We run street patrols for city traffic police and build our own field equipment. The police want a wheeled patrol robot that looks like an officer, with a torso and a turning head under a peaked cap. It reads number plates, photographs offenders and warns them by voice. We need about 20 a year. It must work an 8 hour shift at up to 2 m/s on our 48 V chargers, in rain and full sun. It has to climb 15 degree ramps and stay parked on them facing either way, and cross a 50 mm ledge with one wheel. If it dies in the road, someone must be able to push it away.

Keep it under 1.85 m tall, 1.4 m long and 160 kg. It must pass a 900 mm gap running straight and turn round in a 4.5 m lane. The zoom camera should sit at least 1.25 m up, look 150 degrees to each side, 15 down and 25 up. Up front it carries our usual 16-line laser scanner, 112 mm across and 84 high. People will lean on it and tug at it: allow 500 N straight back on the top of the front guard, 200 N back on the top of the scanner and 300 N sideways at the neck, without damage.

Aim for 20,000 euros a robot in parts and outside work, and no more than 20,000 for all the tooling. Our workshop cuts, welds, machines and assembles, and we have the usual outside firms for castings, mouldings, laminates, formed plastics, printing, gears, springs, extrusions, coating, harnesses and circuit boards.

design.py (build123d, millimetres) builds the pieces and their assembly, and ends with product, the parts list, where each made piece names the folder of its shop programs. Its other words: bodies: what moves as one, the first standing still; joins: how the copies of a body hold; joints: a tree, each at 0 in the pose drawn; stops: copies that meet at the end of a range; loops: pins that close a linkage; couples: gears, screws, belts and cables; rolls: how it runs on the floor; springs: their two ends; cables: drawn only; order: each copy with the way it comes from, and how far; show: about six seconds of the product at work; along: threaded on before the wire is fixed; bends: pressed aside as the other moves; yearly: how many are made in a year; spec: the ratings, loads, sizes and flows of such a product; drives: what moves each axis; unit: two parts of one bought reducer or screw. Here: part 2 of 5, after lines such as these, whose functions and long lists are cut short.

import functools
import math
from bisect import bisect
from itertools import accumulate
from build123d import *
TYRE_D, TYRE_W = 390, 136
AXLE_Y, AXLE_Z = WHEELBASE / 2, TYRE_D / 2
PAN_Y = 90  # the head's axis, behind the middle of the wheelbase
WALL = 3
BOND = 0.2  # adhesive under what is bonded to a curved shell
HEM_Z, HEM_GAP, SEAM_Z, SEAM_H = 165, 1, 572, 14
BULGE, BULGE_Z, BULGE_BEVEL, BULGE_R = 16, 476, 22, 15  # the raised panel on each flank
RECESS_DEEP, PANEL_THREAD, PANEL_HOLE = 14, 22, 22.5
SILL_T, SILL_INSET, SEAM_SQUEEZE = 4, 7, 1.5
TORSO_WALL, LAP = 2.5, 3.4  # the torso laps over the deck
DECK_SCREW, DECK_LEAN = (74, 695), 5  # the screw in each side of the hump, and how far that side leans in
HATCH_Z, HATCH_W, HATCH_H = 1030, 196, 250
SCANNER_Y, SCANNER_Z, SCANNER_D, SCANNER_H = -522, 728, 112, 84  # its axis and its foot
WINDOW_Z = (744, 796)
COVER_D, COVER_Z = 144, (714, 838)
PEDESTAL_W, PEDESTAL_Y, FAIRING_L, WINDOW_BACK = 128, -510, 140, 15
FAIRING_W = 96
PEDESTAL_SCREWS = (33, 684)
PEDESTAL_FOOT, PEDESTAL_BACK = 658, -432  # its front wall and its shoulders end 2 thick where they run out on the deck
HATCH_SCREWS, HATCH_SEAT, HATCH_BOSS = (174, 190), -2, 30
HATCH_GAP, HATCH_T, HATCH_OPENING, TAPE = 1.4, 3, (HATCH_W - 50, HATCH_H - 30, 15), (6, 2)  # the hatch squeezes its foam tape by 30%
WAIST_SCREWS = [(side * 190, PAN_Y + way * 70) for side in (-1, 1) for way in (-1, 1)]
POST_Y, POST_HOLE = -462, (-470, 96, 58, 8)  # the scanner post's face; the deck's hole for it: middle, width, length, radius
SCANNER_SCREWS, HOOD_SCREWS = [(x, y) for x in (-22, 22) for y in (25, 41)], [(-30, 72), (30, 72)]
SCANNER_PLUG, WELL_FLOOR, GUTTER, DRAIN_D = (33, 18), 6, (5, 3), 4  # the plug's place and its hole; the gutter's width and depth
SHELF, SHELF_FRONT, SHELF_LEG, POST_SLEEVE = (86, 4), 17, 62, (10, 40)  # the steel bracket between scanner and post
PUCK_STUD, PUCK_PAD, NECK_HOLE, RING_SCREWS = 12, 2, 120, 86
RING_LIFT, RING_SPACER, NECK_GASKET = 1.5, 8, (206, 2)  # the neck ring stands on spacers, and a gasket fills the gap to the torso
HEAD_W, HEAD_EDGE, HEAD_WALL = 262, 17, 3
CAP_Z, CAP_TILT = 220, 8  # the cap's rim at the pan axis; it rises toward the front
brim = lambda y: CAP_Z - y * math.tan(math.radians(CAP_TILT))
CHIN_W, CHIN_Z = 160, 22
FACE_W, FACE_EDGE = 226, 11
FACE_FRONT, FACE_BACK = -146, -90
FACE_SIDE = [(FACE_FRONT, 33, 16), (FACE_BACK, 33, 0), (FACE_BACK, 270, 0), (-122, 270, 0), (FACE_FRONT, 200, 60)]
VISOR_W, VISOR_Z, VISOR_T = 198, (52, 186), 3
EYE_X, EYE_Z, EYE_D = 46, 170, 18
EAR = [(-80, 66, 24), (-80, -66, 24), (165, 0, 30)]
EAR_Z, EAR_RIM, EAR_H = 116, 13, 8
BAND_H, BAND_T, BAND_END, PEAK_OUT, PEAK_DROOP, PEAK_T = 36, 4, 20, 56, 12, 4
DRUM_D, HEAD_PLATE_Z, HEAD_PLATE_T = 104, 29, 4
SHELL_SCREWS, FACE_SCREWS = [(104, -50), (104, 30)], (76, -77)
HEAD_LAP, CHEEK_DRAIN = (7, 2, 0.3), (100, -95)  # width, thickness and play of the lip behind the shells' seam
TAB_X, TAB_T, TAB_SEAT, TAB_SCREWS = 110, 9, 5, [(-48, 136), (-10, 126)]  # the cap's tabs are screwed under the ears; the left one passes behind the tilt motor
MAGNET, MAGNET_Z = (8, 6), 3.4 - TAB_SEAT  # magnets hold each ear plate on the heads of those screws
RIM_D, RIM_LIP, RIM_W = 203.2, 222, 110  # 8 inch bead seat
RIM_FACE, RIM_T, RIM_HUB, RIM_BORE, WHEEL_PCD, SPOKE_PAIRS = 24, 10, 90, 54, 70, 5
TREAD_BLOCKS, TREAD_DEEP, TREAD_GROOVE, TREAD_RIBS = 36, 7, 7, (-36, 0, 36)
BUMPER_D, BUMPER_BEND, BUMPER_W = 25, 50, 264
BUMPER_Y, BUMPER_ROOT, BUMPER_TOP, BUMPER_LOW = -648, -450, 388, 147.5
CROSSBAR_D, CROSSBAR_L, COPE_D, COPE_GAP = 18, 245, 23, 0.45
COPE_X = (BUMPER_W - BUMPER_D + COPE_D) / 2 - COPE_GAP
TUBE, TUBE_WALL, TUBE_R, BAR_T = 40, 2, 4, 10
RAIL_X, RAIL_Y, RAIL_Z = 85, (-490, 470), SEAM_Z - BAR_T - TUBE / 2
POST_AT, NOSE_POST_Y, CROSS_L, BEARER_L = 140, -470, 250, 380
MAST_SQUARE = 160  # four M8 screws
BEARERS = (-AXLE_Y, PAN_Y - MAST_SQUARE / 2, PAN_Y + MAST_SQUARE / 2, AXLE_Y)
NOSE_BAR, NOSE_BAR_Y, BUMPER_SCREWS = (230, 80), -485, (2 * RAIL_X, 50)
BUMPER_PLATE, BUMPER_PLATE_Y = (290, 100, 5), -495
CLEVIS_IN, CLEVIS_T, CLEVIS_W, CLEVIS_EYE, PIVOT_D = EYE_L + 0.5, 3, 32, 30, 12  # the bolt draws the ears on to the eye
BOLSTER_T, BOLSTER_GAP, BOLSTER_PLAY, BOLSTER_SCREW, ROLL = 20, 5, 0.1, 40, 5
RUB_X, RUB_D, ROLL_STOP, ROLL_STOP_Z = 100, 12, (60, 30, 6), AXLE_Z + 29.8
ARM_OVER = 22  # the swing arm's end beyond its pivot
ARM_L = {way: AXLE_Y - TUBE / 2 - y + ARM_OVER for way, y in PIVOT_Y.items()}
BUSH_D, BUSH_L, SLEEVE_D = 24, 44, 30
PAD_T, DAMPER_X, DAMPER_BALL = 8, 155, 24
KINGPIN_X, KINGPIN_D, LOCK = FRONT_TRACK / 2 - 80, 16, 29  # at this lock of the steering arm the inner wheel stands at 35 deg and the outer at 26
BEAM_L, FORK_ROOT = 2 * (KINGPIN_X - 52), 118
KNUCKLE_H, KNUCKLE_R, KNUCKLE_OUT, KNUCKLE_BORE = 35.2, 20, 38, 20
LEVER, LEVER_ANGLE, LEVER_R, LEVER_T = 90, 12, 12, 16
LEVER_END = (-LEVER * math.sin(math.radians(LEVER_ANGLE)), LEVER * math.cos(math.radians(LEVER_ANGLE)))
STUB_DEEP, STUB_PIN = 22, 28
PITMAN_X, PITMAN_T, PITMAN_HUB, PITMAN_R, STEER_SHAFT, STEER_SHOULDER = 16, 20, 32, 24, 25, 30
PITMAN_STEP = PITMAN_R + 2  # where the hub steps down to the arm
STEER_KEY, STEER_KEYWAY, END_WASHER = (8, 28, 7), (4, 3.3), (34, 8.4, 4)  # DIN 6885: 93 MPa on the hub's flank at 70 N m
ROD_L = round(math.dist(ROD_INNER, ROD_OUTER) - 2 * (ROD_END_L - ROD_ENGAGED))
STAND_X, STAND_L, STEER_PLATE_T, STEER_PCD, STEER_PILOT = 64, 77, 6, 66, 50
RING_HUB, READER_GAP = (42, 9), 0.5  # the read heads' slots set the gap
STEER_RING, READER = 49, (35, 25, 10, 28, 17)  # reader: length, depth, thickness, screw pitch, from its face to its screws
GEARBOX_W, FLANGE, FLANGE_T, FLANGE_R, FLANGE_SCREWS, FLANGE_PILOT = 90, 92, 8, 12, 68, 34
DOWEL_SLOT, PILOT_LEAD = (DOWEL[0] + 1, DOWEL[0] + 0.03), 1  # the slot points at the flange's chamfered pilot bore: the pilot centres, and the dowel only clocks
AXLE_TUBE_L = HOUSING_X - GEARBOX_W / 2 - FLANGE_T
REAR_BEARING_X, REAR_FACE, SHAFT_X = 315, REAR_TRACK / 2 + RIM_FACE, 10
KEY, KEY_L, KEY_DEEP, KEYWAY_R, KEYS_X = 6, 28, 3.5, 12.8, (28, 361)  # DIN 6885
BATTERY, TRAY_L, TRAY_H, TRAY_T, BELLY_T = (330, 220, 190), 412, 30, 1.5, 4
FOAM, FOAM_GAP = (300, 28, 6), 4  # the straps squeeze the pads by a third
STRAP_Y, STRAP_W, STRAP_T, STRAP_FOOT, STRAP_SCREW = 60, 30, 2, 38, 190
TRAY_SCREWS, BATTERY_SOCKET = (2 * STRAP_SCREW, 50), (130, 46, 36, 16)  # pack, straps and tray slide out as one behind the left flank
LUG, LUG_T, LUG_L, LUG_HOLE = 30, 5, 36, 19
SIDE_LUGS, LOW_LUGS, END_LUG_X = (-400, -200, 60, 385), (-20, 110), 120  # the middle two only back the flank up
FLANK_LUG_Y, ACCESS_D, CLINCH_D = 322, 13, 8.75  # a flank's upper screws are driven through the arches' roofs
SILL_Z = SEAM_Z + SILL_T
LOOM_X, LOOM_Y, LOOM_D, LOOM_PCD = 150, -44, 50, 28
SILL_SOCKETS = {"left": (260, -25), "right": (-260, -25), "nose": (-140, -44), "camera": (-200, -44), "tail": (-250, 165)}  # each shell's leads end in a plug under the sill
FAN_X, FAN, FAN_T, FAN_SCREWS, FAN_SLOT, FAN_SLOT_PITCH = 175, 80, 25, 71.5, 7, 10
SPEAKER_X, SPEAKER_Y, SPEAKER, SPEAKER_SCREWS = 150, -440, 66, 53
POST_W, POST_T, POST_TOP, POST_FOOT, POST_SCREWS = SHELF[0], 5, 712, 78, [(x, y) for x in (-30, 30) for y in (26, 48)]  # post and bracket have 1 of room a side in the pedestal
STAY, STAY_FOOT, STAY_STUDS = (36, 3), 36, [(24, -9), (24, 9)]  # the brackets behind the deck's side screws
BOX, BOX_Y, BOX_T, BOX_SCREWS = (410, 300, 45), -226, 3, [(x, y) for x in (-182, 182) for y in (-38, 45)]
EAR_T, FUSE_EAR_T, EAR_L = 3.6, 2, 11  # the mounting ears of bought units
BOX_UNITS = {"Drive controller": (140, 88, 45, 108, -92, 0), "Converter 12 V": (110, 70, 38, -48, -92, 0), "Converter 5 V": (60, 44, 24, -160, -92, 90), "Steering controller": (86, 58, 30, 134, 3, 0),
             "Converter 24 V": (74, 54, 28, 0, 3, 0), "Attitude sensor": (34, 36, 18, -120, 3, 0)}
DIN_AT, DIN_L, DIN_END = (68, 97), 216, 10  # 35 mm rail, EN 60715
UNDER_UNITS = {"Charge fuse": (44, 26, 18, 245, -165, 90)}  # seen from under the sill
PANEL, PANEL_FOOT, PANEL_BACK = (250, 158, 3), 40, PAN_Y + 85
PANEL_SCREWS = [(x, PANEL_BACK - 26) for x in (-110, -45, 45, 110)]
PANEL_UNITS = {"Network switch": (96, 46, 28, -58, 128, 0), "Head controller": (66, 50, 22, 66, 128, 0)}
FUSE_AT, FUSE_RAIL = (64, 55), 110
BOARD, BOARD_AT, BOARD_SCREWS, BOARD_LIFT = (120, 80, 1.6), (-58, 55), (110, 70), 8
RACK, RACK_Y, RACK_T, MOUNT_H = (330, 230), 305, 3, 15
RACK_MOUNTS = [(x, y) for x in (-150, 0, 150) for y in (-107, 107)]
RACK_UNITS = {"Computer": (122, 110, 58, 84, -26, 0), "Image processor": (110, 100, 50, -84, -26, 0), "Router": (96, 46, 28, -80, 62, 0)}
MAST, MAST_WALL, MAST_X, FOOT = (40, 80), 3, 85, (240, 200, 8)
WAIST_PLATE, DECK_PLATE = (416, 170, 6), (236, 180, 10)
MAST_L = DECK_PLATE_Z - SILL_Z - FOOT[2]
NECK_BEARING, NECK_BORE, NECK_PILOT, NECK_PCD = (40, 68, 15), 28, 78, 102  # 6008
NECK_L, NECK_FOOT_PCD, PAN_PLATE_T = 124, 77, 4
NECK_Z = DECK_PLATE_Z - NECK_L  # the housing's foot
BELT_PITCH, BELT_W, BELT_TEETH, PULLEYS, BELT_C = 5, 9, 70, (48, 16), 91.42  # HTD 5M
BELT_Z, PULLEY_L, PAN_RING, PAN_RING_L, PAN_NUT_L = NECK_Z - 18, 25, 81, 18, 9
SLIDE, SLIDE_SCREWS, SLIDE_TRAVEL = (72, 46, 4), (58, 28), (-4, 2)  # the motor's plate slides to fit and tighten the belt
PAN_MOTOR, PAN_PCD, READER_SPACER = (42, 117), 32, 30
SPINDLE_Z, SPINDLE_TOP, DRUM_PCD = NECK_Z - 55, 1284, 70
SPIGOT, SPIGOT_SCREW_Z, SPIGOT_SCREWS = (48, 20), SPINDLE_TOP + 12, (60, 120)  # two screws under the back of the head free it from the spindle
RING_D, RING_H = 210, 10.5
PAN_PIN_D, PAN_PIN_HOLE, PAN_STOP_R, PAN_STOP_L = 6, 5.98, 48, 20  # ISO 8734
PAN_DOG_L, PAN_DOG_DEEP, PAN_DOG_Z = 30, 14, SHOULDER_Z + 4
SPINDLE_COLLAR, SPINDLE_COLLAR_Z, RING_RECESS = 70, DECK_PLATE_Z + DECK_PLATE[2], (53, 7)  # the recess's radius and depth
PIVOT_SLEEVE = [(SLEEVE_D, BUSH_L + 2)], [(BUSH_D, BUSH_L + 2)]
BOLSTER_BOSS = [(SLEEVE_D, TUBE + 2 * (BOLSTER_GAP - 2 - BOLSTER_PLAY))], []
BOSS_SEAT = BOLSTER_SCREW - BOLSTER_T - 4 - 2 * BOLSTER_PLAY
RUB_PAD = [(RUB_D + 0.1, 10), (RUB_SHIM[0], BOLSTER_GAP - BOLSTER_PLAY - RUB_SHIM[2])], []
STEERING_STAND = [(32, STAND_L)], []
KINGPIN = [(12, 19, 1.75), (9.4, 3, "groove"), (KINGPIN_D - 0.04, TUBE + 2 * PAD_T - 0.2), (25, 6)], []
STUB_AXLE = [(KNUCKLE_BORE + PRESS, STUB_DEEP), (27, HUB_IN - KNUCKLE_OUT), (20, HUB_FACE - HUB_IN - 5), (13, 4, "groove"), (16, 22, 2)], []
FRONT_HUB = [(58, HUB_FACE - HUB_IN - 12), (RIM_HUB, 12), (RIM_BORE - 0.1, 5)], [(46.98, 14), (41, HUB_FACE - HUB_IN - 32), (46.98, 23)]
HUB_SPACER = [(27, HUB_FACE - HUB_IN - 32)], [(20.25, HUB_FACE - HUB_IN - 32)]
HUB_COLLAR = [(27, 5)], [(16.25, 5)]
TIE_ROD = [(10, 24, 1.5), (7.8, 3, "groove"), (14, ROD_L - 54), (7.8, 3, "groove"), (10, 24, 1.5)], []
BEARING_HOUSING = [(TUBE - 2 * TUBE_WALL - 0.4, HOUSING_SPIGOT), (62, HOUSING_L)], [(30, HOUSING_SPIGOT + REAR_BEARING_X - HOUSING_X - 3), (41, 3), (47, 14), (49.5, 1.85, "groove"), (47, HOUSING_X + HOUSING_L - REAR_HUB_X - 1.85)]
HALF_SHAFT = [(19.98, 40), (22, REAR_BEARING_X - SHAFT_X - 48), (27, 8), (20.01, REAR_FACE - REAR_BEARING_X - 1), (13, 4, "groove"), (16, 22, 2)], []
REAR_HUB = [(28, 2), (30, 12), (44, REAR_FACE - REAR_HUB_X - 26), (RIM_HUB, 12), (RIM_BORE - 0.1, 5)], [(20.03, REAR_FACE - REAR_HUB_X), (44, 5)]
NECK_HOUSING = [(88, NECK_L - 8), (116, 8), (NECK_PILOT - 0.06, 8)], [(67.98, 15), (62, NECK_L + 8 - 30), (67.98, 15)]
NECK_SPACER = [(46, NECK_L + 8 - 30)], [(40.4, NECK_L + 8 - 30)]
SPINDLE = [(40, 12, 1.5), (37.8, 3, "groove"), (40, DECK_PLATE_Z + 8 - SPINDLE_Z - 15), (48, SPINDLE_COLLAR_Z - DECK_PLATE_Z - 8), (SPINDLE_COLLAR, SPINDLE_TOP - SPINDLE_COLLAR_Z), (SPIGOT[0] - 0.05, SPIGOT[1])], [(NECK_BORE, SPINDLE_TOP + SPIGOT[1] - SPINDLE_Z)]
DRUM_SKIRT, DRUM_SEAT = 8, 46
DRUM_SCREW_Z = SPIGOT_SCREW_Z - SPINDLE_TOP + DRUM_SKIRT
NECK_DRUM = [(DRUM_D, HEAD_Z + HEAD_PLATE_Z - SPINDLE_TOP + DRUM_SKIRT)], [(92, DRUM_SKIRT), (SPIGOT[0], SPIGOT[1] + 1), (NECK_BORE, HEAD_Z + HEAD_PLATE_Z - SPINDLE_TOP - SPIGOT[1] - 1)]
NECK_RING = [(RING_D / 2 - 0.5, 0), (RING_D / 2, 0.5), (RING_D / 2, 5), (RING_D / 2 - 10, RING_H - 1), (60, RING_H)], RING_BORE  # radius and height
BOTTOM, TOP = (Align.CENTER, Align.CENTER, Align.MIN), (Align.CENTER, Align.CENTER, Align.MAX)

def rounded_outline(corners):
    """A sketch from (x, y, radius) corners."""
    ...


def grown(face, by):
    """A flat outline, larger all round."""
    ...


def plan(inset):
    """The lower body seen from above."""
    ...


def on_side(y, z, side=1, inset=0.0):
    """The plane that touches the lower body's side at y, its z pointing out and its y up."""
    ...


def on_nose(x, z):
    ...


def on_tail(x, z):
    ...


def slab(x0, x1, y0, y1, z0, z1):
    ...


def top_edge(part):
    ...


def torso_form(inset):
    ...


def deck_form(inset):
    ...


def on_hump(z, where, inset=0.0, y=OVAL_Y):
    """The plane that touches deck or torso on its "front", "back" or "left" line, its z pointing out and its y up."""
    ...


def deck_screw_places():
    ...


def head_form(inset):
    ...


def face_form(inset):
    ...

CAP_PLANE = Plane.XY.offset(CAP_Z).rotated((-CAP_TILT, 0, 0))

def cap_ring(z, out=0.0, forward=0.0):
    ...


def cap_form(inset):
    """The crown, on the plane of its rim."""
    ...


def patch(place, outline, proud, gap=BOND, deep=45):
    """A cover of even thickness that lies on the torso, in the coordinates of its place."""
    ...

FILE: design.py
def make_hatch_seal():
    """Foam tape, laid round the opening on the hatch's back"""
    wide, high, r = HATCH_OPENING
    with BuildSketch() as outline:
        for out, mode in ((TAPE[0] + 0.5, Mode.ADD), (0.5, Mode.SUBTRACT)):
            RectangleRounded(wide + 2 * out, high + 2 * out, r + out, mode=mode)
    with BuildPart() as seal:
        add(patch(on_hump(HATCH_Z, "back"), outline.sketch, HATCH_GAP, HATCH_GAP - TAPE[1]))
    return seal.part


def make_hatch_frame():
    """Bonded inside the torso, it takes the hatch's screws"""
    place = on_hump(HATCH_Z, "back")
    with BuildPart() as frame:
        with BuildSketch():
            RectangleRounded(HATCH_W - 6, HATCH_H - 4, 22)
        extrude(amount=45, both=True)
        add(place.to_local_coords(torso_form(TORSO_WALL + BOND + 3)), mode=Mode.SUBTRACT)
        with Locations((0, 0, -HATCH_BOSS)):
            with GridLocations(*HATCH_SCREWS, 2, 2):
                Cylinder(6, HATCH_BOSS, align=BOTTOM)
        add(place.to_local_coords(torso_form(TORSO_WALL + BOND)), mode=Mode.INTERSECT)
        with BuildSketch():
            RectangleRounded(HATCH_W - 49, HATCH_H - 29, 15)
        extrude(amount=45, both=True, mode=Mode.SUBTRACT)
        with GridLocations(*HATCH_SCREWS, 2, 2):
            Cylinder(1.65, 2 * HATCH_BOSS - 4, mode=Mode.SUBTRACT)
    return frame.part


SCANNER_AT = Plane((0, SCANNER_Y, SCANNER_Z))


def make_scanner_pedestal():
    """Its origin lies under the scanner's foot."""
    front, ring_low, ring_high = PEDESTAL_Y - SCANNER_Y, COVER_Z[0] - SCANNER_Z, WINDOW_Z[0] - SCANNER_Z
    screw_x, screw_z, well = PEDESTAL_SCREWS[0], PEDESTAL_SCREWS[1] - SCANNER_Z, SCANNER_D + 1
    with BuildPart() as pedestal:
        with BuildSketch(Plane.XY.offset(ring_low)):
            Circle(COVER_D / 2)
            with Locations((0, FAIRING_L / 2)):
                RectangleRounded(FAIRING_W, FAIRING_L, 14)
        extrude(amount=ring_high - ring_low)
        with BuildSketch(Plane.XY.offset(ring_low)):
            with Locations((0, front + 42)):
                RectangleRounded(PEDESTAL_W, 84, 12)
        extrude(amount=-100)
        for roof, wide in ((ring_low - 4, PEDESTAL_W - 8), (-WELL_FLOOR, FAIRING_W - 8)):
            with BuildSketch(Plane.XY.offset(roof)):
                with Locations((0, front + 42)):
                    RectangleRounded(wide, 76, 8)
            extrude(amount=-120, mode=Mode.SUBTRACT)
        with BuildSketch(Plane.XZ.offset(-front - 1)):
            with Locations((-screw_x, screw_z), (screw_x, screw_z)):
                Circle(POST_SLEEVE[0] / 2 + 3)
        extrude(amount=-9)
        add(SCANNER_AT.to_local_coords(deck_form(-0.4)), mode=Mode.SUBTRACT)
        split(bisect_by=Plane.XY.offset(PEDESTAL_FOOT - SCANNER_Z))
        for side in (-1, 1):
            add(slab(side * FAIRING_W / 2, side * PEDESTAL_W, PEDESTAL_BACK - SCANNER_Y, FAIRING_L, ring_low - 10, ring_low + 1), mode=Mode.SUBTRACT)
        Cylinder(well / 2, 40, align=BOTTOM, mode=Mode.SUBTRACT)
        with Locations((0, 0, -GUTTER[1])):  # rain drips off the scanner's rim into a gutter, and leaves under the overhang
            add(ring(well, well - 2 * GUTTER[0], GUTTER[1]), mode=Mode.SUBTRACT)
        with PolarLocations((well - GUTTER[0]) / 2, 3, 210, 180):
            Cylinder(DRAIN_D / 2, 20, align=TOP, mode=Mode.SUBTRACT)
        with Locations(Plane.XZ.offset(-front)):
            with Locations((-screw_x, screw_z), (screw_x, screw_z)):
                Hole(POST_SLEEVE[0] / 2 + 0.2, 12)
        with Locations(*SCANNER_SCREWS):
            Cylinder(2.75, 20, mode=Mode.SUBTRACT)
        with Locations(*HOOD_SCREWS):
            Cylinder(2.3, 50, mode=Mode.SUBTRACT)
        with Locations((0, SCANNER_PLUG[0])):
            Cylinder(SCANNER_PLUG[1] / 2, 20, mode=Mode.SUBTRACT)
    return pedestal.part


def make_scanner_bracket():
    """Drawn on its back, about the scanner's axis; its leg is bolted flat to the post"""
    (wide, t), post = SHELF, POST_Y - SCANNER_Y
    with BuildPart() as bracket:
        extrude(Plane.YZ * rounded_outline([(SHELF_FRONT, 0, 0), (post, 0, 2 * t), (post, SHELF_LEG, 0), (post - t, SHELF_LEG, 0), (post - t, t, t), (SHELF_FRONT, t, 0)]), wide / 2, both=True)
        fillet(bracket.edges().filter_by(Axis.Z).group_by(Axis.Y)[0], 8)
        for d, places in ((5.5, SCANNER_SCREWS), (SCANNER_PLUG[1], [(0, SCANNER_PLUG[0])])):
            with Locations(*places):
                Cylinder(d / 2, 3 * t, mode=Mode.SUBTRACT)
        with Locations(*[Location((side * PEDESTAL_SCREWS[0], post, SCANNER_Z - WELL_FLOOR - PEDESTAL_SCREWS[1]), (90, 0, 0)) for side in (-1, 1)]):
            Cylinder(3, 3 * t, mode=Mode.SUBTRACT)
    return bracket.part


def make_scanner_hood():
    low, brow, top = WINDOW_Z[0] - SCANNER_Z, WINDOW_Z[1] - SCANNER_Z, COVER_Z[1] - SCANNER_Z

    def fairing(i):
        with BuildPart() as solid:
            side = rounded_outline([(0, -30, 0), (FAIRING_L + 45, -30, 0), (FAIRING_L - 30, top - 26, 70), (30, top - 6, 0), (0, top - 6, 0)])
            extrude(Plane.YZ * grown(side, -i), FAIRING_W / 2 - 1 - i, both=True)
            fillet([e for f in solid.faces().filter_by(Plane.YZ) for e in f.edges() if e.center().Z > 0 and e.center().Y > 40], 24 - i)
        return solid.part

    with BuildPart() as hood:
        with Locations((0, 0, low)):
            Cylinder(COVER_D / 2, top - low, align=BOTTOM)
        fillet(top_edge(hood.part), 5)
        add(fairing(0) & slab(-80, 80, 45, 300, low, 200))
        add(fairing(3) & slab(-20, 20, 40, 300, 0, 200), mode=Mode.SUBTRACT)
        add(fairing(3) & slab(-80, 80, 88, 300, 0, 200), mode=Mode.SUBTRACT)
        Cylinder(SCANNER_D / 2 + 1, top - 4, align=BOTTOM, mode=Mode.SUBTRACT)
        with BuildSketch():
            Polygon((-100, 2 * WINDOW_BACK), (0, 0), (100, 2 * WINDOW_BACK), (100, -100), (-100, -100), align=None)
        extrude(amount=brow, dir=(0, 0, 1), mode=Mode.SUBTRACT)
        add(SCANNER_AT.to_local_coords(deck_form(-0.6)), mode=Mode.SUBTRACT)
        with Locations(*[(x, y, low) for x, y in HOOD_SCREWS]):
            Cylinder(1.65, 32, mode=Mode.SUBTRACT)
    return hood.part


# ================================================================ head shells, face and cap
@functools.cache
def head_shell():
    half = HEAD_W / 2
    with BuildPart() as shell:
        add(head_form(0))
        add(head_form(HEAD_WALL), mode=Mode.SUBTRACT)
        split(bisect_by=Plane.YZ.offset(0.1))
        add(slab(0, FACE_W / 2 + 0.3, -200, FACE_BACK + 0.3, FACE_SIDE[0][1] - 0.3, 300), mode=Mode.SUBTRACT)
        with BuildSketch(CAP_PLANE):
            with Locations((0, -20)):
                RectangleRounded(2 * TAB_X + 1, 250, 25)
        extrude(amount=8, both=True, mode=Mode.SUBTRACT)
        with Locations((0, 0, CHIN_Z)):
            Cylinder(DRUM_D / 2 + 0.5, 12, mode=Mode.SUBTRACT)
        with Locations(*[(x, y, 1) for x, y in SHELL_SCREWS]):
            Cylinder(6, HEAD_PLATE_Z - 1, align=BOTTOM)
        with Locations(*[(x, y, HEAD_PLATE_Z) for x, y in SHELL_SCREWS]):
            Hole(1.75, 15)
        with Locations(CHEEK_DRAIN):
            Cylinder(DRAIN_D / 2, 10, mode=Mode.SUBTRACT)
        with BuildSketch(Plane.YZ.offset(half - 1)):
            with Locations(*TAB_SCREWS):
                Circle(7.5)
        extrude(amount=TAB_X + 0.2 - half + 1)
        with Locations(Plane.YZ.offset(half)):
            with Locations(*TAB_SCREWS):
                CounterBoreHole(2.3, 4.75, TAB_SEAT, 30)
    return shell.part


def make_left_head_shell():
    """Its lip laps behind the seam down the back."""
    wide, thick, play = HEAD_LAP
    band = lambda outer, inner, x: (head_form(outer) - head_form(inner)) & slab(x, wide, DRUM_D / 2 + 4, 200, 0, CAP_Z - 28)
    with BuildPart() as shell:
        add(head_shell())
        add(band(HEAD_WALL - 1, HEAD_WALL + 1, 0.1))
        add(band(HEAD_WALL + play, HEAD_WALL + play + thick, -wide))
    return shell.part


def make_right_head_shell():
    with BuildPart() as shell:
        add(mirror(head_shell(), Plane.YZ, mode=Mode.PRIVATE))
    return shell.part


def on_visor(z=sum(VISOR_Z) / 2):
    return Plane((0, FACE_FRONT, z), x_dir=(1, 0, 0), z_dir=(0, -1, 0))


def make_face():
    high = VISOR_Z[1] - VISOR_Z[0]
    with BuildPart() as face:
        add(face_form(0))
        add(face_form(HEAD_WALL + 2.5), mode=Mode.SUBTRACT)
        split(bisect_by=Plane.XZ.offset(-FACE_BACK))
        split(bisect_by=CAP_PLANE.offset(-0.3), keep=Keep.BOTTOM)
        add(slab(-FACE_SCREWS[0] - 10, FACE_SCREWS[0] + 10, FACE_BACK - 12, FACE_SCREWS[1] + 9, HEAD_PLATE_Z + HEAD_PLATE_T, HEAD_PLATE_Z + HEAD_PLATE_T + 4))
        with Locations((0, FACE_SCREWS[1], HEAD_PLATE_Z)):
            with GridLocations(2 * FACE_SCREWS[0], 0, 2, 1):
                Cylinder(2.3, 30, mode=Mode.SUBTRACT)
        with BuildSketch(on_visor()):
            RectangleRounded(VISOR_W + 0.6, high + 0.6, 6.3)
        extrude(amount=-VISOR_T, mode=Mode.SUBTRACT)
        with BuildSketch(on_visor()):
            RectangleRounded(VISOR_W - 12, high - 10, 4)
        extrude(amount=-12, mode=Mode.SUBTRACT)
    return face.part


def make_visor():
    with BuildPart() as visor:
        with BuildSketch():
            RectangleRounded(VISOR_W, VISOR_Z[1] - VISOR_Z[0], 6)
            with Locations(*[(side * EYE_X, EYE_Z - sum(VISOR_Z) / 2) for side in (-1, 1)]):
                Circle(EYE_D / 2 + 0.2, mode=Mode.SUBTRACT)
        extrude(amount=VISOR_T)
    return visor.part


EAR_MAGNETS = [(y, side * (z - EAR_Z)) for y, z in TAB_SCREWS for side in (1, -1)]  # one ear serves both sides, turned over


def ear_outline(inset):
    return grown(rounded_outline(EAR), -inset)


def make_ear_rim():
    with BuildPart() as rim:
        extrude(ear_outline(0), EAR_H)
        fillet(top_edge(rim.part), 4)
        extrude(Pos(0, 0, 2) * ear_outline(EAR_RIM), EAR_H, mode=Mode.SUBTRACT)
        with Locations(*EAR_MAGNETS):
            Cylinder(4.75, 4, mode=Mode.SUBTRACT)
    return rim.part


def make_ear_plate():
    with BuildPart() as plate:
        extrude(ear_outline(EAR_RIM + 0.3), EAR_H - 3)
        fillet(top_edge(plate.part), 2)
        with Locations(*EAR_MAGNETS):
            Cylinder(MAGNET[0] / 2 + 0.15, MAGNET_Z + MAGNET[1] - 2, align=BOTTOM, mode=Mode.SUBTRACT)
    return plate.part


def make_cap():
    """Its origin lies on the plane of its rim."""
    with BuildPart() as cap:
        add(cap_form(0))
        add(cap_form(HEAD_WALL) & slab(-200, 200, -200, 200, HEAD_WALL, 200), mode=Mode.SUBTRACT)
        with BuildSketch():
            RectangleRounded(2 * (TAB_X - TAB_T) - 2, 190, 40)
        extrude(amount=8, both=True, mode=Mode.SUBTRACT)
    return cap.part


def make_cap_tab():
    """Bonded under the cap's rim, one on each side"""
    ys, zs = zip(*TAB_SCREWS)
    front, rear, low = min(ys) - 10, max(ys) + 10, min(zs) - 9
    with BuildPart() as tab:
        with BuildSketch(Plane.YZ):
            add(rounded_outline([(front, low, 6), (rear, low, 6), (rear, brim(rear), 0), (front, brim(front), 0)]))
            with Locations(*TAB_SCREWS):
                Circle(1.65, mode=Mode.SUBTRACT)
        extrude(amount=TAB_T / 2, both=True)
    return tab.part


def make_cap_peak():
    """The peak and its strap."""
    with BuildPart() as peak:
        root = PEAK_DROOP + 0.5
        rise = lambda z: [cap_ring(z, 3, PEAK_OUT), cap_ring(z + PEAK_DROOP + 2, -3, -6)]
        add(Solid.make_loft(rise(PEAK_T + 0.5), ruled=True))
        extrude(Face(cap_ring(0.5, 3, PEAK_OUT)), PEAK_T, dir=(0, 0, 1))
        add(Solid.make_loft([cap_ring(-1.5, 3, PEAK_OUT), cap_ring(root - 2, -6, -6)], ruled=True), mode=Mode.SUBTRACT)
        extrude(Face(cap_ring(2, BOND + BAND_T)), BAND_H, dir=(0, 0, 1))
        extrude(Face(cap_ring(-5, BOND)), BAND_H + 20, dir=(0, 0, 1), mode=Mode.SUBTRACT)
        split(bisect_by=Plane.XZ.offset(-BAND_END))
    return peak.part


# ================================================================ wheels, bought
def turned(profile):
    """A solid of revolution about z, from (radius, z) or (radius, z, corner radius) points."""
    with BuildPart() as solid:
        revolve(Plane.XZ * rounded_outline([(*p, 0)[:3] for p in profile]), Axis.Z)
    return solid.part


def make_tyre():
    r, half, bead = TYRE_D / 2, TYRE_W / 2, RIM_D / 2
    side = [(bead, RIM_W / 2, 0), (RIM_LIP / 2, RIM_W / 2, 0), (RIM_LIP / 2 + 14, half, 25), (r - 8, half, 34), (r, 20, 200)]
    with BuildPart() as tyre:
        add(turned([*side, *[(a, -z, c) for a, z, c in side[::-1]]]))
        for z in TREAD_RIBS:
            with Locations((0, 0, z)):
                add(turned([(r - TREAD_DEEP - abs(z) / 10, -3), (r + 1, -3), (r + 1, 3), (r - TREAD_DEEP - abs(z) / 10, 3)]), mode=Mode.SUBTRACT)
        for way in (-1, 1):
            groove = rounded_outline([(r - TREAD_DEEP + 1, way, 0), (r + 2, way, 0), (r + 2, way * (half + 2), 0), (r - 38, way * (half + 2), 0), (r - 15, way * (half - 20), 0)])
            with PolarLocations(0, TREAD_BLOCKS, 90 / TREAD_BLOCKS * way):
                add(Solid.extrude(Plane.XZ.offset(TREAD_GROOVE / 2) * groove, (0, TREAD_GROOVE, 0)), mode=Mode.SUBTRACT)
    return tyre.part


def make_rim():
    """Cast wheel; z points outboard from the tyre's middle."""
    bead, half, lip = RIM_D / 2, RIM_W / 2, RIM_LIP / 2
    with BuildPart() as rim:
        add(turned([(bead - 4, -half), (bead - 2, -half - 5), (lip, -half - 5, 2), (lip, -half), (bead, -half), (bead, half), (lip, half), (lip, half + 6, 2), (bead - 2, half + 6, 3), (bead - 8, half - 14), (bead - 4, half - 30)]))
        add(turned([(RIM_BORE / 2, RIM_FACE), (RIM_HUB / 2, RIM_FACE), (RIM_HUB / 2, RIM_FACE + RIM_T, 2), (RIM_BORE / 2, RIM_FACE + RIM_T), (RIM_BORE / 2 - 1, half + 2, 6), (0, half + 2), (0, half), (RIM_BORE / 2 - 5, half), (RIM_BORE / 2 - 5, RIM_FACE + 6), (RIM_BORE / 2, RIM_FACE + 6)]))
        spoke = rounded_outline([(RIM_HUB / 2 - 3, RIM_FACE + 1, 0), (bead - 5, half - 30, 0), (bead - 5, half - 12, 0), (RIM_HUB / 2 - 3, RIM_FACE + RIM_T - 1, 0)])
        for k in range(SPOKE_PAIRS):
            for way in (-1, 1):
                with Locations(Location((0, 0, 0), (0, 0, 360 * k / SPOKE_PAIRS + way * 11))):
                    add(Solid.extrude(Plane.XZ.offset(3) * spoke, (0, 6, 0)))
        with PolarLocations(WHEEL_PCD / 2, 4, 45):
            Cylinder(4.5, 200, mode=Mode.SUBTRACT)
    return rim.part


def bumper_corners():
    x = BUMPER_W / 2
    half = [(x, BUMPER_ROOT, BUMPER_LOW), (x, BUMPER_Y, BUMPER_LOW), (x, BUMPER_Y, BUMPER_TOP)]
    return [*half, *[(-a, b, c) for a, b, c in half[::-1]]]


def make_bumper_hoop():
    with BuildPart() as hoop:
        with BuildLine() as path:
            FilletPolyline(*bumper_corners(), radius=BUMPER_BEND)
        with BuildSketch(Plane(bumper_corners()[0], z_dir=(0, -1, 0))):
            Circle(BUMPER_D / 2)
            Circle(BUMPER_D / 2 - 2, mode=Mode.SUBTRACT)
        sweep(path=path.wire())
    return hoop.part


def make_bumper_crossbar():
    with BuildPart() as bar:
        with BuildSketch():
            Circle(CROSSBAR_D / 2)
            Circle(CROSSBAR_D / 2 - 2, mode=Mode.SUBTRACT)
        extrude(amount=CROSSBAR_L / 2, both=True)
        with Locations(*[Location((0, 0, side * COPE_X), (0, 90, 0)) for side in (-1, 1)]):
            Cylinder(COPE_D / 2, 2 * CROSSBAR_D, mode=Mode.SUBTRACT)
    return bar.part


# ================================================================ stock shapes
def box_tube(long, w=TUBE, h=TUBE, wall=TUBE_WALL, r=TUBE_R):
    with BuildPart() as tube:
        with BuildSketch():
            RectangleRounded(w, h, r)
            RectangleRounded(w - 2 * wall, h - 2 * wall, r - wall, mode=Mode.SUBTRACT)
        extrude(amount=long / 2, both=True)
    return tube.part


def holed_plate(size, corner, *holes):
    """A flat plate on z = 0; each entry of holes is a diameter and its places."""
    with BuildPart() as plate:
        with BuildSketch():
            RectangleRounded(size[0], size[1], corner) if corner else Rectangle(size[0], size[1])
            for d, places in holes:
                with Locations(*places):
                    Circle(d / 2, mode=Mode.SUBTRACT)
        extrude(amount=size[2])
    return plate.part


def grid(across, along):
    return [(x * across / 2, y * along / 2) for x in (-1, 1) for y in (-1, 1)]


def bolt_circle(d, count=4, start=45):
    return [(d / 2 * math.cos(a), d / 2 * math.sin(a)) for a in (math.radians(start + 360 * k / count) for k in range(count))]


def channel(inside, high, t, long):
    """A bent U along y, its underside on z = 0, with an inner radius of one thickness."""
    half = inside / 2
    section = rounded_outline([(-half - t, high, 0), (-half - t, 0, 2 * t), (half + t, 0, 2 * t), (half + t, high, 0), (half, high, 0), (half, t, t), (-half, t, t), (-half, high, 0)])
    with BuildPart() as bent:
        extrude(Plane.XZ * section, long / 2, both=True)
    return bent.part


def contour(segments, bore=False, grooves=True):
    """The (radius, z) points of a turned outside or bore, with a lead-in chamfer on every free edge."""
    if not grooves:
        plain = lambda k: (max if bore else min)(segments[k - 1][0], segments[k + 1][0])
        segments = [(plain(k), s[1], "filled") if s[2:] == ("groove",) else s for k, s in enumerate(segments)]
    points, z, way = [], 0, -1 if bore else 1
    for k, (d, long, *word) in enumerate(segments):
        for end, step in ((z, -1), (z + long, 1)):
            other = segments[k + step] if 0 <= k + step < len(segments) else None
            if other and other[2:] == ("groove",):
                other = segments[k + 2 * step]
            rise = way * (d - other[0]) / 2 if other else 9
            lead = 0.7 * word[0] if word and not other else 0.5
            corner = [(d / 2 - way * lead, end), (d / 2, end - step * lead)] if rise > 0.9 and word != ["groove"] else [(d / 2, end)]
            points += corner[::-step]
        z += long
    return [p for k, p in enumerate(points) if k == 0 or math.dist(p, points[k - 1]) > 1e-6]


def lathed(outside, bore):
    points = contour(outside)
    return turned([*points, *(contour(bore, True)[::-1] if bore else [(0, points[-1][1]), (0, 0)])])


# ================================================================ frame, swing arms and bumper plate
def make_frame_rail():
    return box_tube(RAIL_Y[1] - RAIL_Y[0])


def make_frame_post():
    return box_tube(RAIL_Z - AXLE_Z - TUBE)


def make_nose_post():
    return box_tube(RAIL_Z - TUBE / 2 - HEM_Z - BAR_T)


def make_cross_tube():
    """The hole takes the bolster's boss in the front tube, and vents the rear one."""
    with BuildPart() as tube:
        add(box_tube(CROSS_L))
        Cylinder(SLEEVE_D / 2 + 0.125, 2 * TUBE, rotation=(90, 0, 0), mode=Mode.SUBTRACT)
    return tube.part


def make_bolster_boss():
    with BuildPart() as boss:
        add(lathed(*BOLSTER_BOSS))
        with Locations((0, 0, BOLSTER_BOSS[0][0][1])):
            CounterBoreHole(PIVOT_D / 2, KINGPIN_D / 2, BOSS_SEAT)
        chamfer(top_edge(boss.part).sort_by(SortBy.RADIUS)[0], 0.5)
    return boss.part


def make_bolster():
    return holed_plate((CROSS_L, TUBE, BOLSTER_T), 0, (KNUCKLE_BORE, [(0, 0)]), (RUB_D, [(-RUB_X, 0), (RUB_X, 0)]))


def make_rub_pad():
    return lathed(*RUB_PAD)


def make_roll_stop():
    return holed_plate(ROLL_STOP, 3)


def make_bearer():
    return holed_plate((BEARER_L, TUBE, BAR_T), 0, (8, [(-MAST_SQUARE / 2, 0), (MAST_SQUARE / 2, 0)]))


def make_belly_bar():
    return holed_plate((CROSS_L, TUBE, BAR_T), 0, (8, [(-RAIL_X, 0), (RAIL_X, 0)]))


def make_nose_bar():
    return holed_plate((*NOSE_BAR, BAR_T), 5, (8, grid(*BUMPER_SCREWS)))


def make_bumper_plate():
    return holed_plate(BUMPER_PLATE, 8, (9, [(x, y + NOSE_BAR_Y - BUMPER_PLATE_Y) for x, y in grid(*BUMPER_SCREWS)]))


def make_clevis():
    with BuildPart() as clevis:
        add(channel(CLEVIS_IN, CLEVIS_EYE + CLEVIS_W, CLEVIS_T, CLEVIS_W))
        with BuildSketch(Plane.YZ):
            with Locations((0, CLEVIS_EYE)):
                Circle(CLEVIS_W / 2)
                Rectangle(CLEVIS_W, CLEVIS_EYE, align=(Align.CENTER, Align.MAX))
                Circle(PIVOT_D / 2 + 0.15, mode=Mode.SUBTRACT)
        extrude(amount=CLEVIS_IN, both=True, mode=Mode.INTERSECT)
    return clevis.part


def swing_arm(long):
    with BuildPart() as arm:
        add(box_tube(long))
        with Locations(Location((0, 0, long / 2 - ARM_OVER), (0, 90, 0))):
            Cylinder(SLEEVE_D / 2 + 0.125, 2 * TUBE, mode=Mode.SUBTRACT)
    return arm.part


def make_swing_arm():
    return swing_arm(ARM_L[1])


def make_front_swing_arm():
    return swing_arm(ARM_L[-1])


def make_pivot_sleeve():
    return lathed(*PIVOT_SLEEVE)


def make_damper_pad():
    return holed_plate((70, TUBE, PAD_T), 4)


# ================================================================ front axle and steering
def make_front_beam():
    return box_tube(BEAM_L)


def make_fork_plate():
    with BuildPart() as plate:
        with BuildSketch():
            Circle(TUBE / 2)
            Rectangle(KINGPIN_X - FORK_ROOT, TUBE, align=(Align.MAX, Align.CENTER))
            Circle(KINGPIN_D / 2, mode=Mode.SUBTRACT)
        extrude(amount=PAD_T)
    return plate.part


def make_steering_stand():
    with BuildPart() as stand:
        add(lathed(*STEERING_STAND))
        add(tapped(8, 18).moved(Location((0, 0, STAND_L))), mode=Mode.SUBTRACT)
    return stand.part


COARSE = {3: 0.5, 4: 0.7, 5: 0.8, 6: 1, 8: 1.25, 10: 1.5, 12: 1.75}


def tapped(d, deep):
    """A blind tapped hole down from z = 0, with its tap drill three pitches deeper."""
    core, floor = (d - COARSE[d]) / 2, deep + 3 * COARSE[d]
    return turned([(0, 0), (d / 2, 0), (d / 2, -deep), (core, -deep), (core, -floor), (0, -floor - 0.6 * core)])


def reader_screws(ring, way=-1):
    return [(side * READER[3] / 2, way * (ring / 2 + READER_GAP + READER[4])) for side in (-1, 1)]


def make_steering_plate():
    return holed_plate((2 * STAND_X + 32, 100, STEER_PLATE_T), 30, (9, [(-STAND_X, 0), (STAND_X, 0)]), (STEER_PILOT + 0.3, [(0, 0)]), (6.6, bolt_circle(STEER_PCD)), (3, reader_screws(STEER_RING)))


def steering_arm_outline():
    side = [(PITMAN_R, -PITMAN_R, PITMAN_R - 1), (PITMAN_R, 12, 40), (12, LEVER - 35, 25), (PITMAN_X + 13, LEVER - 10, 14), (PITMAN_X + 13, LEVER + 13, 12)]
    return rounded_outline(side + [(-x, y, r) for x, y, r in side[::-1]])


def make_steering_arm():
    with BuildPart() as arm:
        extrude(steering_arm_outline(), PITMAN_HUB)
        add(slab(-50, 50, PITMAN_STEP, 2 * LEVER, PITMAN_T, PITMAN_HUB), mode=Mode.SUBTRACT)
        with BuildSketch():
            Circle(STEER_SHAFT / 2)
            Rectangle(STEER_KEY[0], STEER_SHAFT / 2 + STEER_KEYWAY[1], align=(Align.CENTER, Align.MIN))  # keyway, DIN 6885
            with Locations((-PITMAN_X, LEVER), (PITMAN_X, LEVER)):
                Circle(5)
        extrude(amount=PITMAN_HUB, mode=Mode.SUBTRACT)
    return arm.part


def knuckle_outline(lever):
    with BuildSketch() as outline:
        Circle(KNUCKLE_R)
        Rectangle(KNUCKLE_OUT, 2 * KNUCKLE_R, align=(Align.MIN, Align.CENTER))
        if lever:
            with Locations((LEVER_END[0] / 2, LEVER_END[1] / 2)):
                SlotCenterToCenter(LEVER, 2 * LEVER_R, rotation=90 + LEVER_ANGLE)
            fillet(outline.vertices().filter_by(lambda v: 10 < v.Y < 25 and abs(v.X) < 18 and abs(v.X) > 3), 10)
    return outline.sketch.face()


def make_knuckle():
    """One piece serves both sides, turned over."""
    with BuildPart() as knuckle:
        extrude(knuckle_outline(False), KNUCKLE_H / 2, both=True)
        extrude(knuckle_outline(True), LEVER_T / 2, both=True)
        Cylinder(KNUCKLE_BORE / 2, 2 * KNUCKLE_H, mode=Mode.SUBTRACT)
        with Locations(LEVER_END):
            Cylinder(5, 2 * KNUCKLE_H, mode=Mode.SUBTRACT)
        with Locations((STUB_PIN, 0)):
            Cylinder(2.5, 2 * KNUCKLE_H, mode=Mode.SUBTRACT)
        with BuildSketch(Plane.YZ.offset(KNUCKLE_OUT)):
            Circle(KNUCKLE_BORE / 2)
        extrude(amount=-STUB_DEEP - 2, mode=Mode.SUBTRACT)
    return knuckle.part


def make_kingpin():
    return lathed(*KINGPIN)


def make_stub_axle():
    with BuildPart() as stub:
        add(lathed(*STUB_AXLE))
        with Locations(Location((0, 0, STUB_PIN - KNUCKLE_OUT + STUB_DEEP), (0, 90, 0))):
            Cylinder(2.5, 30, mode=Mode.SUBTRACT)
    return stub.part


def make_front_hub():
    with BuildPart() as hub:
        add(lathed(*FRONT_HUB))
        with Locations(*bolt_circle(WHEEL_PCD)):
            Cylinder(4, 200, mode=Mode.SUBTRACT)
    return hub.part


def make_hub_spacer():
    return lathed(*HUB_SPACER)


def make_hub_collar():
    return lathed(*HUB_COLLAR)

def make_tie_rod():
    with BuildPart() as rod:
        add(lathed(*TIE_ROD))
        with Locations(Location((0, 0, ROD_L / 2), (0, 90, 0))):
            Cylinder(2, 20, mode=Mode.SUBTRACT)  # a tommy bar holds the rod while its nuts are locked; the toe is set by half turns of a rod end
    return rod.part


# ================================================================ rear axle
def make_axle_tube():
    return box_tube(AXLE_TUBE_L)


def dowel_slot():
    with BuildSketch() as slot:
        with Locations((FLANGE_SCREWS / 2, 0)):
            SlotOverall(*DOWEL_SLOT)
    return slot.sketch


def make_axle_flange():
    with BuildPart() as flange:
        add(holed_plate((FLANGE, FLANGE, FLANGE_T), FLANGE_R, (9, grid(FLANGE_SCREWS, FLANGE_SCREWS)), (FLANGE_PILOT + 0.04, [(0, 0)])))
        chamfer(flange.edges().filter_by(GeomType.CIRCLE).group_by(Axis.Z)[0].sort_by(SortBy.RADIUS)[-1], PILOT_LEAD)
        extrude(dowel_slot(), FLANGE_T, mode=Mode.SUBTRACT)
    return flange.part


def make_bearing_housing():
    return lathed(*BEARING_HOUSING)


def make_half_shaft():
    with BuildPart() as shaft:
        add(lathed(*HALF_SHAFT))
        with BuildSketch(Plane.YZ.offset(10 - KEY_DEEP)):
            with Locations(*[(0, x - SHAFT_X) for x in KEYS_X]):
                SlotOverall(KEY_L, KEY, rotation=90)
        extrude(amount=KEY, mode=Mode.SUBTRACT)
    return shaft.part


def make_rear_hub():
    with BuildPart() as hub:
        add(lathed(*REAR_HUB))
        add(slab(0, KEYWAY_R, -KEY / 2, KEY / 2, -1, 100), mode=Mode.SUBTRACT)  # keyway, DIN 6885
        with Locations(*bolt_circle(WHEEL_PCD)):
            Cylinder(4, 200, mode=Mode.SUBTRACT)
    return hub.part


# ================================================================ battery, sill and trays
def lug_places(row):
    """Each lug's corner in the row along the "sill", over an "arch" or at the "hem", with z pointing at the plate that it is screwed to and x pointing inboard."""
    if row == "hem":
        walls = [on_side(y, HEM_Z, side, WALL - BULGE + 0.12) for side in (1, -1) for y in LOW_LUGS]
    elif row == "arch":
        walls = [on_side(way * FLANK_LUG_Y, SEAM_Z, side, WALL + 0.25) for side in (1, -1) for way in (-1, 1)]
    else:
        walls = [on_side(y, SEAM_Z, side, WALL + 0.4) for side in (1, -1) for y in SIDE_LUGS]
        walls += [end(side * END_LUG_X, SEAM_Z).offset(-WALL) for end in (on_nose, on_tail) for side in (1, -1)]
    return [Plane(w.origin, x_dir=-w.z_dir, z_dir=(0, 0, -1 if row == "hem" else 1)).location for w in walls]


def lug_holes(row):
    return [tuple((place * Location((LUG_HOLE, 0, 0))).position)[:2] for place in lug_places(row)]


def angle_lug(hole):
    with BuildPart() as lug:
        with BuildSketch(Plane.XZ):
            Polygon((0, 0), (0, -LUG), (LUG_T, -LUG), (LUG_T, -LUG_T), (LUG, -LUG_T), (LUG, 0), align=None)
        extrude(amount=LUG_L / 2, both=True)
        with Locations((LUG_HOLE, 0, 0)):
            Cylinder(hole / 2, 10, mode=Mode.SUBTRACT)
    return lug.part


def make_shell_lug():
    return angle_lug(5)


def make_flank_lug():
    return angle_lug(7)


def make_belly_plate():
    wing = [(CROSS_L / 2, -160, 10), (CROSS_L / 2 + 40, -90, 20), (348, -56, 10), (341, 142, 10), (CROSS_L / 2, 160, 10)]
    with BuildPart() as plate:
        with BuildSketch():
            add(rounded_outline([*wing, *[(-x, y, r) for x, y, r in wing[::-1]]]))
            with Locations(*grid(2 * RAIL_X, 2 * POST_AT)):
                Circle(4.5, mode=Mode.SUBTRACT)
            with Locations(*lug_holes("hem"), *grid(*TRAY_SCREWS)):
                Circle(3.3, mode=Mode.SUBTRACT)
        extrude(amount=BELLY_T)
    return plate.part


def make_battery_tray():
    with BuildPart() as tray:
        add(channel(BATTERY[1] + 4, TRAY_H, TRAY_T, TRAY_L))
        for d, places in ((5, grid(2 * STRAP_Y, 2 * STRAP_SCREW)), (CLINCH_D, grid(*TRAY_SCREWS[::-1]))):
            with Locations(*places):
                Cylinder(d / 2, 10, mode=Mode.SUBTRACT)
    return tray.part


def make_battery_strap():
    """A hat section, drawn on its back."""
    t, half, high = STRAP_T, BATTERY[0] / 2 + 2, BATTERY[2] + FOAM_GAP + STRAP_T
    side = [(half + t, 0, 2 * t), (half + t, high - t, t), (half + STRAP_FOOT, high - t, 0), (half + STRAP_FOOT, high, 0), (half, high, 2 * t), (half, t, t)]
    other = [(-x, z, r) for x, z, r in side[::-1]]
    with BuildPart() as strap:
        extrude(Plane.XZ * rounded_outline(side + other), STRAP_W / 2, both=True)
        with Locations((-STRAP_SCREW, 0, high), (STRAP_SCREW, 0, high)):
            Cylinder(2.9, 10, mode=Mode.SUBTRACT)
    return strap.part


def about(centres, offsets):
    return [(x + u, y + v) for x, y in centres for u, v in offsets]


def ear_holes(units):
    return [(x + side * (long + EAR_L) / 2 * (not turn), y + side * (long + EAR_L) / 2 * bool(turn)) for long, _, _, x, y, turn in units.values() for side in (-1, 1)]


FANS, SPEAKERS = ([(x, y), (-x, y)] for x, y in ((FAN_X, PAN_Y), (SPEAKER_X, SPEAKER_Y)))
FAN_HOLES, FILTER_HOLES = about(FANS, grid(FAN_SCREWS, FAN_SCREWS)[::3]), about(FANS, grid(FAN_SCREWS, FAN_SCREWS)[1:3])
SPEAKER_HOLES = about(SPEAKERS, grid(SPEAKER_SCREWS, SPEAKER_SCREWS)[::3])
POST_HOLES = about([(0, POST_Y)], POST_SCREWS)
STAY_TOP = deck_screw_places()[0].offset(-WALL - BOND).origin
STAY_X = STAY_TOP.X + (STAY_TOP.Z - SILL_Z) * math.tan(math.radians(DECK_LEAN))
STAY_HOLES = [(side * (STAY_X + x), DECK_SCREW[0] + y) for side in (1, -1) for x, y in STAY_STUDS]
SILL_STUDS, SILL_TAPS = SPEAKER_HOLES + STAY_HOLES + about([(0, BOX_Y)], BOX_SCREWS), FAN_HOLES + FILTER_HOLES + about([(0, RACK_Y)], RACK_MOUNTS)
UNDER_STUDS = [(x, -y) for x, y in ear_holes(UNDER_UNITS)]
BEARER_HOLES = [(side * MAST_SQUARE / 2, y) for y in BEARERS for side in (-1, 1)]


def make_sill():
    with BuildPart() as sill:
        with BuildSketch():
            add(plan(SILL_INSET))
            for d, places in ((9, BEARER_HOLES), (6.6, lug_holes("sill") + POST_HOLES), (CLINCH_D, lug_holes("arch")), (LOOM_D, [(LOOM_X, LOOM_Y)]), (PANEL_HOLE, SILL_SOCKETS.values()),
                              (SPEAKER - 8, SPEAKERS), (4, SILL_STUDS + UNDER_STUDS + SILL_TAPS)):
                with Locations(*places):
                    Circle(d / 2, mode=Mode.SUBTRACT)
            for y in (FAN_SLOT_PITCH * k for k in range(-3, 4)):  # the fans' finger guards
                with Locations(*about(FANS, [(0, y)])):
                    SlotOverall(round(2 * math.sqrt((FAN / 2 - 2) ** 2 - y ** 2)), FAN_SLOT, mode=Mode.SUBTRACT)
        extrude(amount=SILL_T)
    return sill.part


def make_scanner_post():
    t, high = POST_T, POST_TOP - SILL_Z
    with BuildPart() as post:
        extrude(Plane.YZ * rounded_outline([(0, 0, 2 * t), (POST_FOOT, 0, 0), (POST_FOOT, t, 0), (t, t, t), (t, high, 0), (0, high, 0)]), POST_W / 2, both=True)
        with Locations(*POST_SCREWS):
            Cylinder(3.3, 3 * t, mode=Mode.SUBTRACT)
        with Locations(*[Location((side * PEDESTAL_SCREWS[0], 0, PEDESTAL_SCREWS[1] - SILL_Z), (90, 0, 0)) for side in (-1, 1)]):
            Cylinder(2.5, 3 * t, mode=Mode.SUBTRACT)
    return post.part


def make_deck_stay():
    """Its foot points along x; its leg leans with the deck's side."""
    (wide, t), lean = STAY, math.radians(DECK_LEAN)
    leg = Plane((0, 0, 0), x_dir=(0, 1, 0), z_dir=(math.cos(lean), 0, math.sin(lean)))
    up = (STAY_TOP.Z - SILL_Z) / math.cos(lean)
    outer, inner = (leg.from_local_coords((0, up + 10, z)) for z in (0, -t))
    with BuildPart() as stay:
        extrude(Plane.XZ * rounded_outline([(-t / math.cos(lean), 0, 2 * t), (STAY_FOOT, 0, 0), (STAY_FOOT, t, 0), (-t * math.tan(lean), t, t), (outer.X, outer.Z, 0), (inner.X, inner.Z, 0)]), wide / 2, both=True)
        with Locations(*STAY_STUDS):
            Cylinder(2.5, 3 * t, mode=Mode.SUBTRACT)
        with Locations(leg.location * Pos(0, up, 0)):
            Cylinder(2, 3 * t, mode=Mode.SUBTRACT)
    return stay.part


def rail_holes(middle, long):
    return about([middle], [(DIN_END - long / 2, 0), (long / 2 - DIN_END, 0)])


BOARD_POSTS = [*grid(*BOARD_SCREWS), (0, -BOARD_SCREWS[1] / 2), (0, BOARD_SCREWS[1] / 2)]
BOARD_HOLES = about([BOARD_AT], BOARD_POSTS)


def make_control_box():
    """An open box whose floor is the controllers' heat plate."""
    long, wide, high = BOX
    with BuildPart() as box:
        add(channel(long - 2 * BOX_T, high, BOX_T, wide - 6 * BOX_T))
        with Locations(Rotation(0, 0, 90)):
            add(channel(wide - 2 * BOX_T, high, BOX_T, long - 6 * BOX_T))
        for d, places in ((4.6, BOX_SCREWS), (4, ear_holes(BOX_UNITS) + rail_holes(DIN_AT, DIN_L))):
            with Locations(*places):
                Cylinder(d / 2, 10, mode=Mode.SUBTRACT)
    return box.part


def make_service_panel():
    """Its back lies on z = 0, and its foot on y = 0."""
    wide, high, t = PANEL
    with BuildPart() as panel:
        extrude(Plane.YZ * rounded_outline([(0, 0, 2 * t), (high, 0, 0), (high, t, 0), (t, t, t), (t, PANEL_FOOT, 0), (0, PANEL_FOOT, 0)]), wide / 2, both=True)
        fillet(panel.edges().filter_by(Axis.Z).group_by(Axis.Y)[-1], 6)
        for d, places in ((4, ear_holes(PANEL_UNITS) + rail_holes(FUSE_AT, FUSE_RAIL)), (4.2, BOARD_HOLES)):
            with Locations(*[(-x, y) for x, y in places]):
                Cylinder(d / 2, 3 * t, mode=Mode.SUBTRACT)
        with Locations(*[Location((x, 0, PANEL_BACK - y), (90, 0, 0)) for x, y in PANEL_SCREWS]):
            Cylinder(3.3, 3 * t, mode=Mode.SUBTRACT)
    return panel.part


def make_electronics_tray():
    return holed_plate((*RACK, RACK_T), 8, (4.5, RACK_MOUNTS), (4, ear_holes(RACK_UNITS)))


def make_lamp_board():
    return holed_plate(BOARD, 3, (3.2, BOARD_POSTS))


# ================================================================ mast and neck
def make_mast_foot():
    return holed_plate(FOOT, 12, (9, grid(MAST_SQUARE, MAST_SQUARE)), (70, [(0, 0)]), (8, [(-MAST_X, 0), (MAST_X, 0)]))


def make_mast_post():
    return box_tube(MAST_L, *MAST, MAST_WALL)


def make_waist_plate():
    with BuildPart() as plate:
        add(holed_plate(WAIST_PLATE, 14, (6, [(x, y - PAN_Y) for x, y in WAIST_SCREWS + PANEL_SCREWS]), (100, [(0, 0)])))
        with BuildSketch():
            with GridLocations(2 * MAST_X, 0, 2, 1):
                RectangleRounded(MAST[0] + 0.4, MAST[1] + 0.4, TUBE_R)
        extrude(amount=WAIST_PLATE[2], mode=Mode.SUBTRACT)
    return plate.part


def make_shoulder_plate():
    return holed_plate(DECK_PLATE, 45, (NECK_PILOT, [(0, 0)]), (5, bolt_circle(NECK_PCD) + bolt_circle(2 * RING_SCREWS)), (PAN_PIN_HOLE, [(0, PAN_STOP_R)]))


def make_neck_housing():
    with BuildPart() as housing:
        add(lathed(*NECK_HOUSING))
        with Locations(*[(x, y, NECK_L) for x, y in bolt_circle(NECK_PCD)]):
            Cylinder(2.75, 20, mode=Mode.SUBTRACT)
        with Locations(*[Location((x, y, 0), (180, 0, 0)) for x, y in bolt_circle(NECK_FOOT_PCD)]):
            add(tapped(4, 10), mode=Mode.SUBTRACT)
    return housing.part


def make_neck_spacer():
    return lathed(*NECK_SPACER)


SET_SCREW_Z = NECK_Z - 7.5


def radial(z):
    """The axes of the screws that hold the drum on the spindle, pointing out."""
    return [Location((0, 0, z), (0, 0, angle)) * Rotation(0, 90, 0) for angle in SPIGOT_SCREWS]


def pan_dog_place():
    """The inner end of the spindle's stop pin, which points the way the head looks."""
    return Location((0, PAN_DOG_DEEP - SPINDLE_COLLAR / 2, PAN_DOG_Z - SPINDLE_Z), (90, 0, 0))


def make_spindle():
    with BuildPart() as spindle:
        add(lathed(*SPINDLE))
        add(slab(19, 25, -10, 10, SET_SCREW_Z - SPINDLE_Z - 4, SET_SCREW_Z - SPINDLE_Z + 4), mode=Mode.SUBTRACT)  # the flat for the pulley's set screw
        with Locations(*radial(SPIGOT_SCREW_Z - SPINDLE_Z)):
            Cylinder(2.5, SPIGOT[0], align=BOTTOM, mode=Mode.SUBTRACT)
        with Locations(pan_dog_place()):
            Cylinder(PAN_PIN_HOLE / 2, PAN_DOG_L, mode=Mode.SUBTRACT)
    return spindle.part


def make_pan_plate():
    half, end, travel = SLIDE[0] / 2 + 2, BELT_C + SLIDE[1] / 2 + 8, SLIDE_TRAVEL[1] - SLIDE_TRAVEL[0]
    side = [(24, -68, 8), (24, -40, 6), (45, -14, 25), (45, 14, 25), (28, 32, 6), (28, 46, 8), (half, 60, 8), (half, end, 8)]  # the waist lets a driver past to the housing's screws
    with BuildPart() as plate:
        with BuildSketch():
            add(rounded_outline(side + [(-x, y, r) for x, y, r in side[::-1]]))
            Circle(44)
            for d, places in ((62, [(0, 0)]), (4.5, bolt_circle(NECK_FOOT_PCD)), (3, reader_screws(PAN_RING))):
                with Locations(*places):
                    Circle(d / 2, mode=Mode.SUBTRACT)
            for d, places in ((41, [(0, 0)]), (4.6, grid(*SLIDE_SCREWS))):
                with Locations(*about([(0, BELT_C + sum(SLIDE_TRAVEL) / 2)], places)):
                    SlotCenterToCenter(travel, d, rotation=90, mode=Mode.SUBTRACT)
        extrude(amount=PAN_PLATE_T)
    return plate.part


def make_pan_motor_plate():
    return holed_plate(SLIDE, 6, (25.3, [(0, 0)]), (4.2, bolt_circle(PAN_PCD)), (4, grid(*SLIDE_SCREWS)))


RING_SEAT = 5.5


def make_neck_gasket():
    with BuildPart() as gasket:
        add(ring(NECK_GASKET[0], NECK_HOLE + 4, NECK_GASKET[1]))
        with PolarLocations(RING_SCREWS, 4, 45):
            Cylinder(RING_SPACER / 2 + 0.25, 10, mode=Mode.SUBTRACT)
    return gasket.part


def make_neck_ring():
    with BuildPart() as ring:
        add(turned([*NECK_RING[0], *NECK_RING[1][::-1]]))
        with Locations(*[(x, y, RING_H) for x, y in bolt_circle(2 * RING_SCREWS)]):
            CounterBoreHole(2.75, 5.25, RING_H - RING_SEAT)
    return ring.part


def make_neck_drum():
    with BuildPart() as drum:
        add(lathed(*NECK_DRUM))
        with Locations(*[(x, y, NECK_DRUM[0][0][1]) for x, y in bolt_circle(DRUM_PCD)]):
            add(tapped(5, 11), mode=Mode.SUBTRACT)
        with Locations(*radial(DRUM_SCREW_Z)):
            Cylinder(2.75, DRUM_D, align=BOTTOM, mode=Mode.SUBTRACT)
            with Locations((0, 0, DRUM_SEAT)):
                Cylinder(5, DRUM_D, align=BOTTOM, mode=Mode.SUBTRACT)
    return drum.part


# ================================================================ inside the head
SHELL_HOLES = [(side * x, y) for side in (1, -1) for x, y in SHELL_SCREWS]
FACE_HOLES = [(side * FACE_SCREWS[0], FACE_SCREWS[1]) for side in (1, -1)]
YOKE_Z = HEAD_PLATE_Z + HEAD_PLATE_T


def make_head_plate():
    with BuildPart() as plate:
        with BuildSketch():
            with Locations((0, -18)):
                RectangleRounded(226, 136, 14)
            for d, places in ((PANEL_HOLE, [(0, 0)]), (5.5, bolt_circle(DRUM_PCD)), (4.6, SHELL_HOLES), (4, FACE_HOLES)):
                with Locations(*places):
                    Circle(d / 2, mode=Mode.SUBTRACT)
        extrude(amount=HEAD_PLATE_T)
    return plate.part
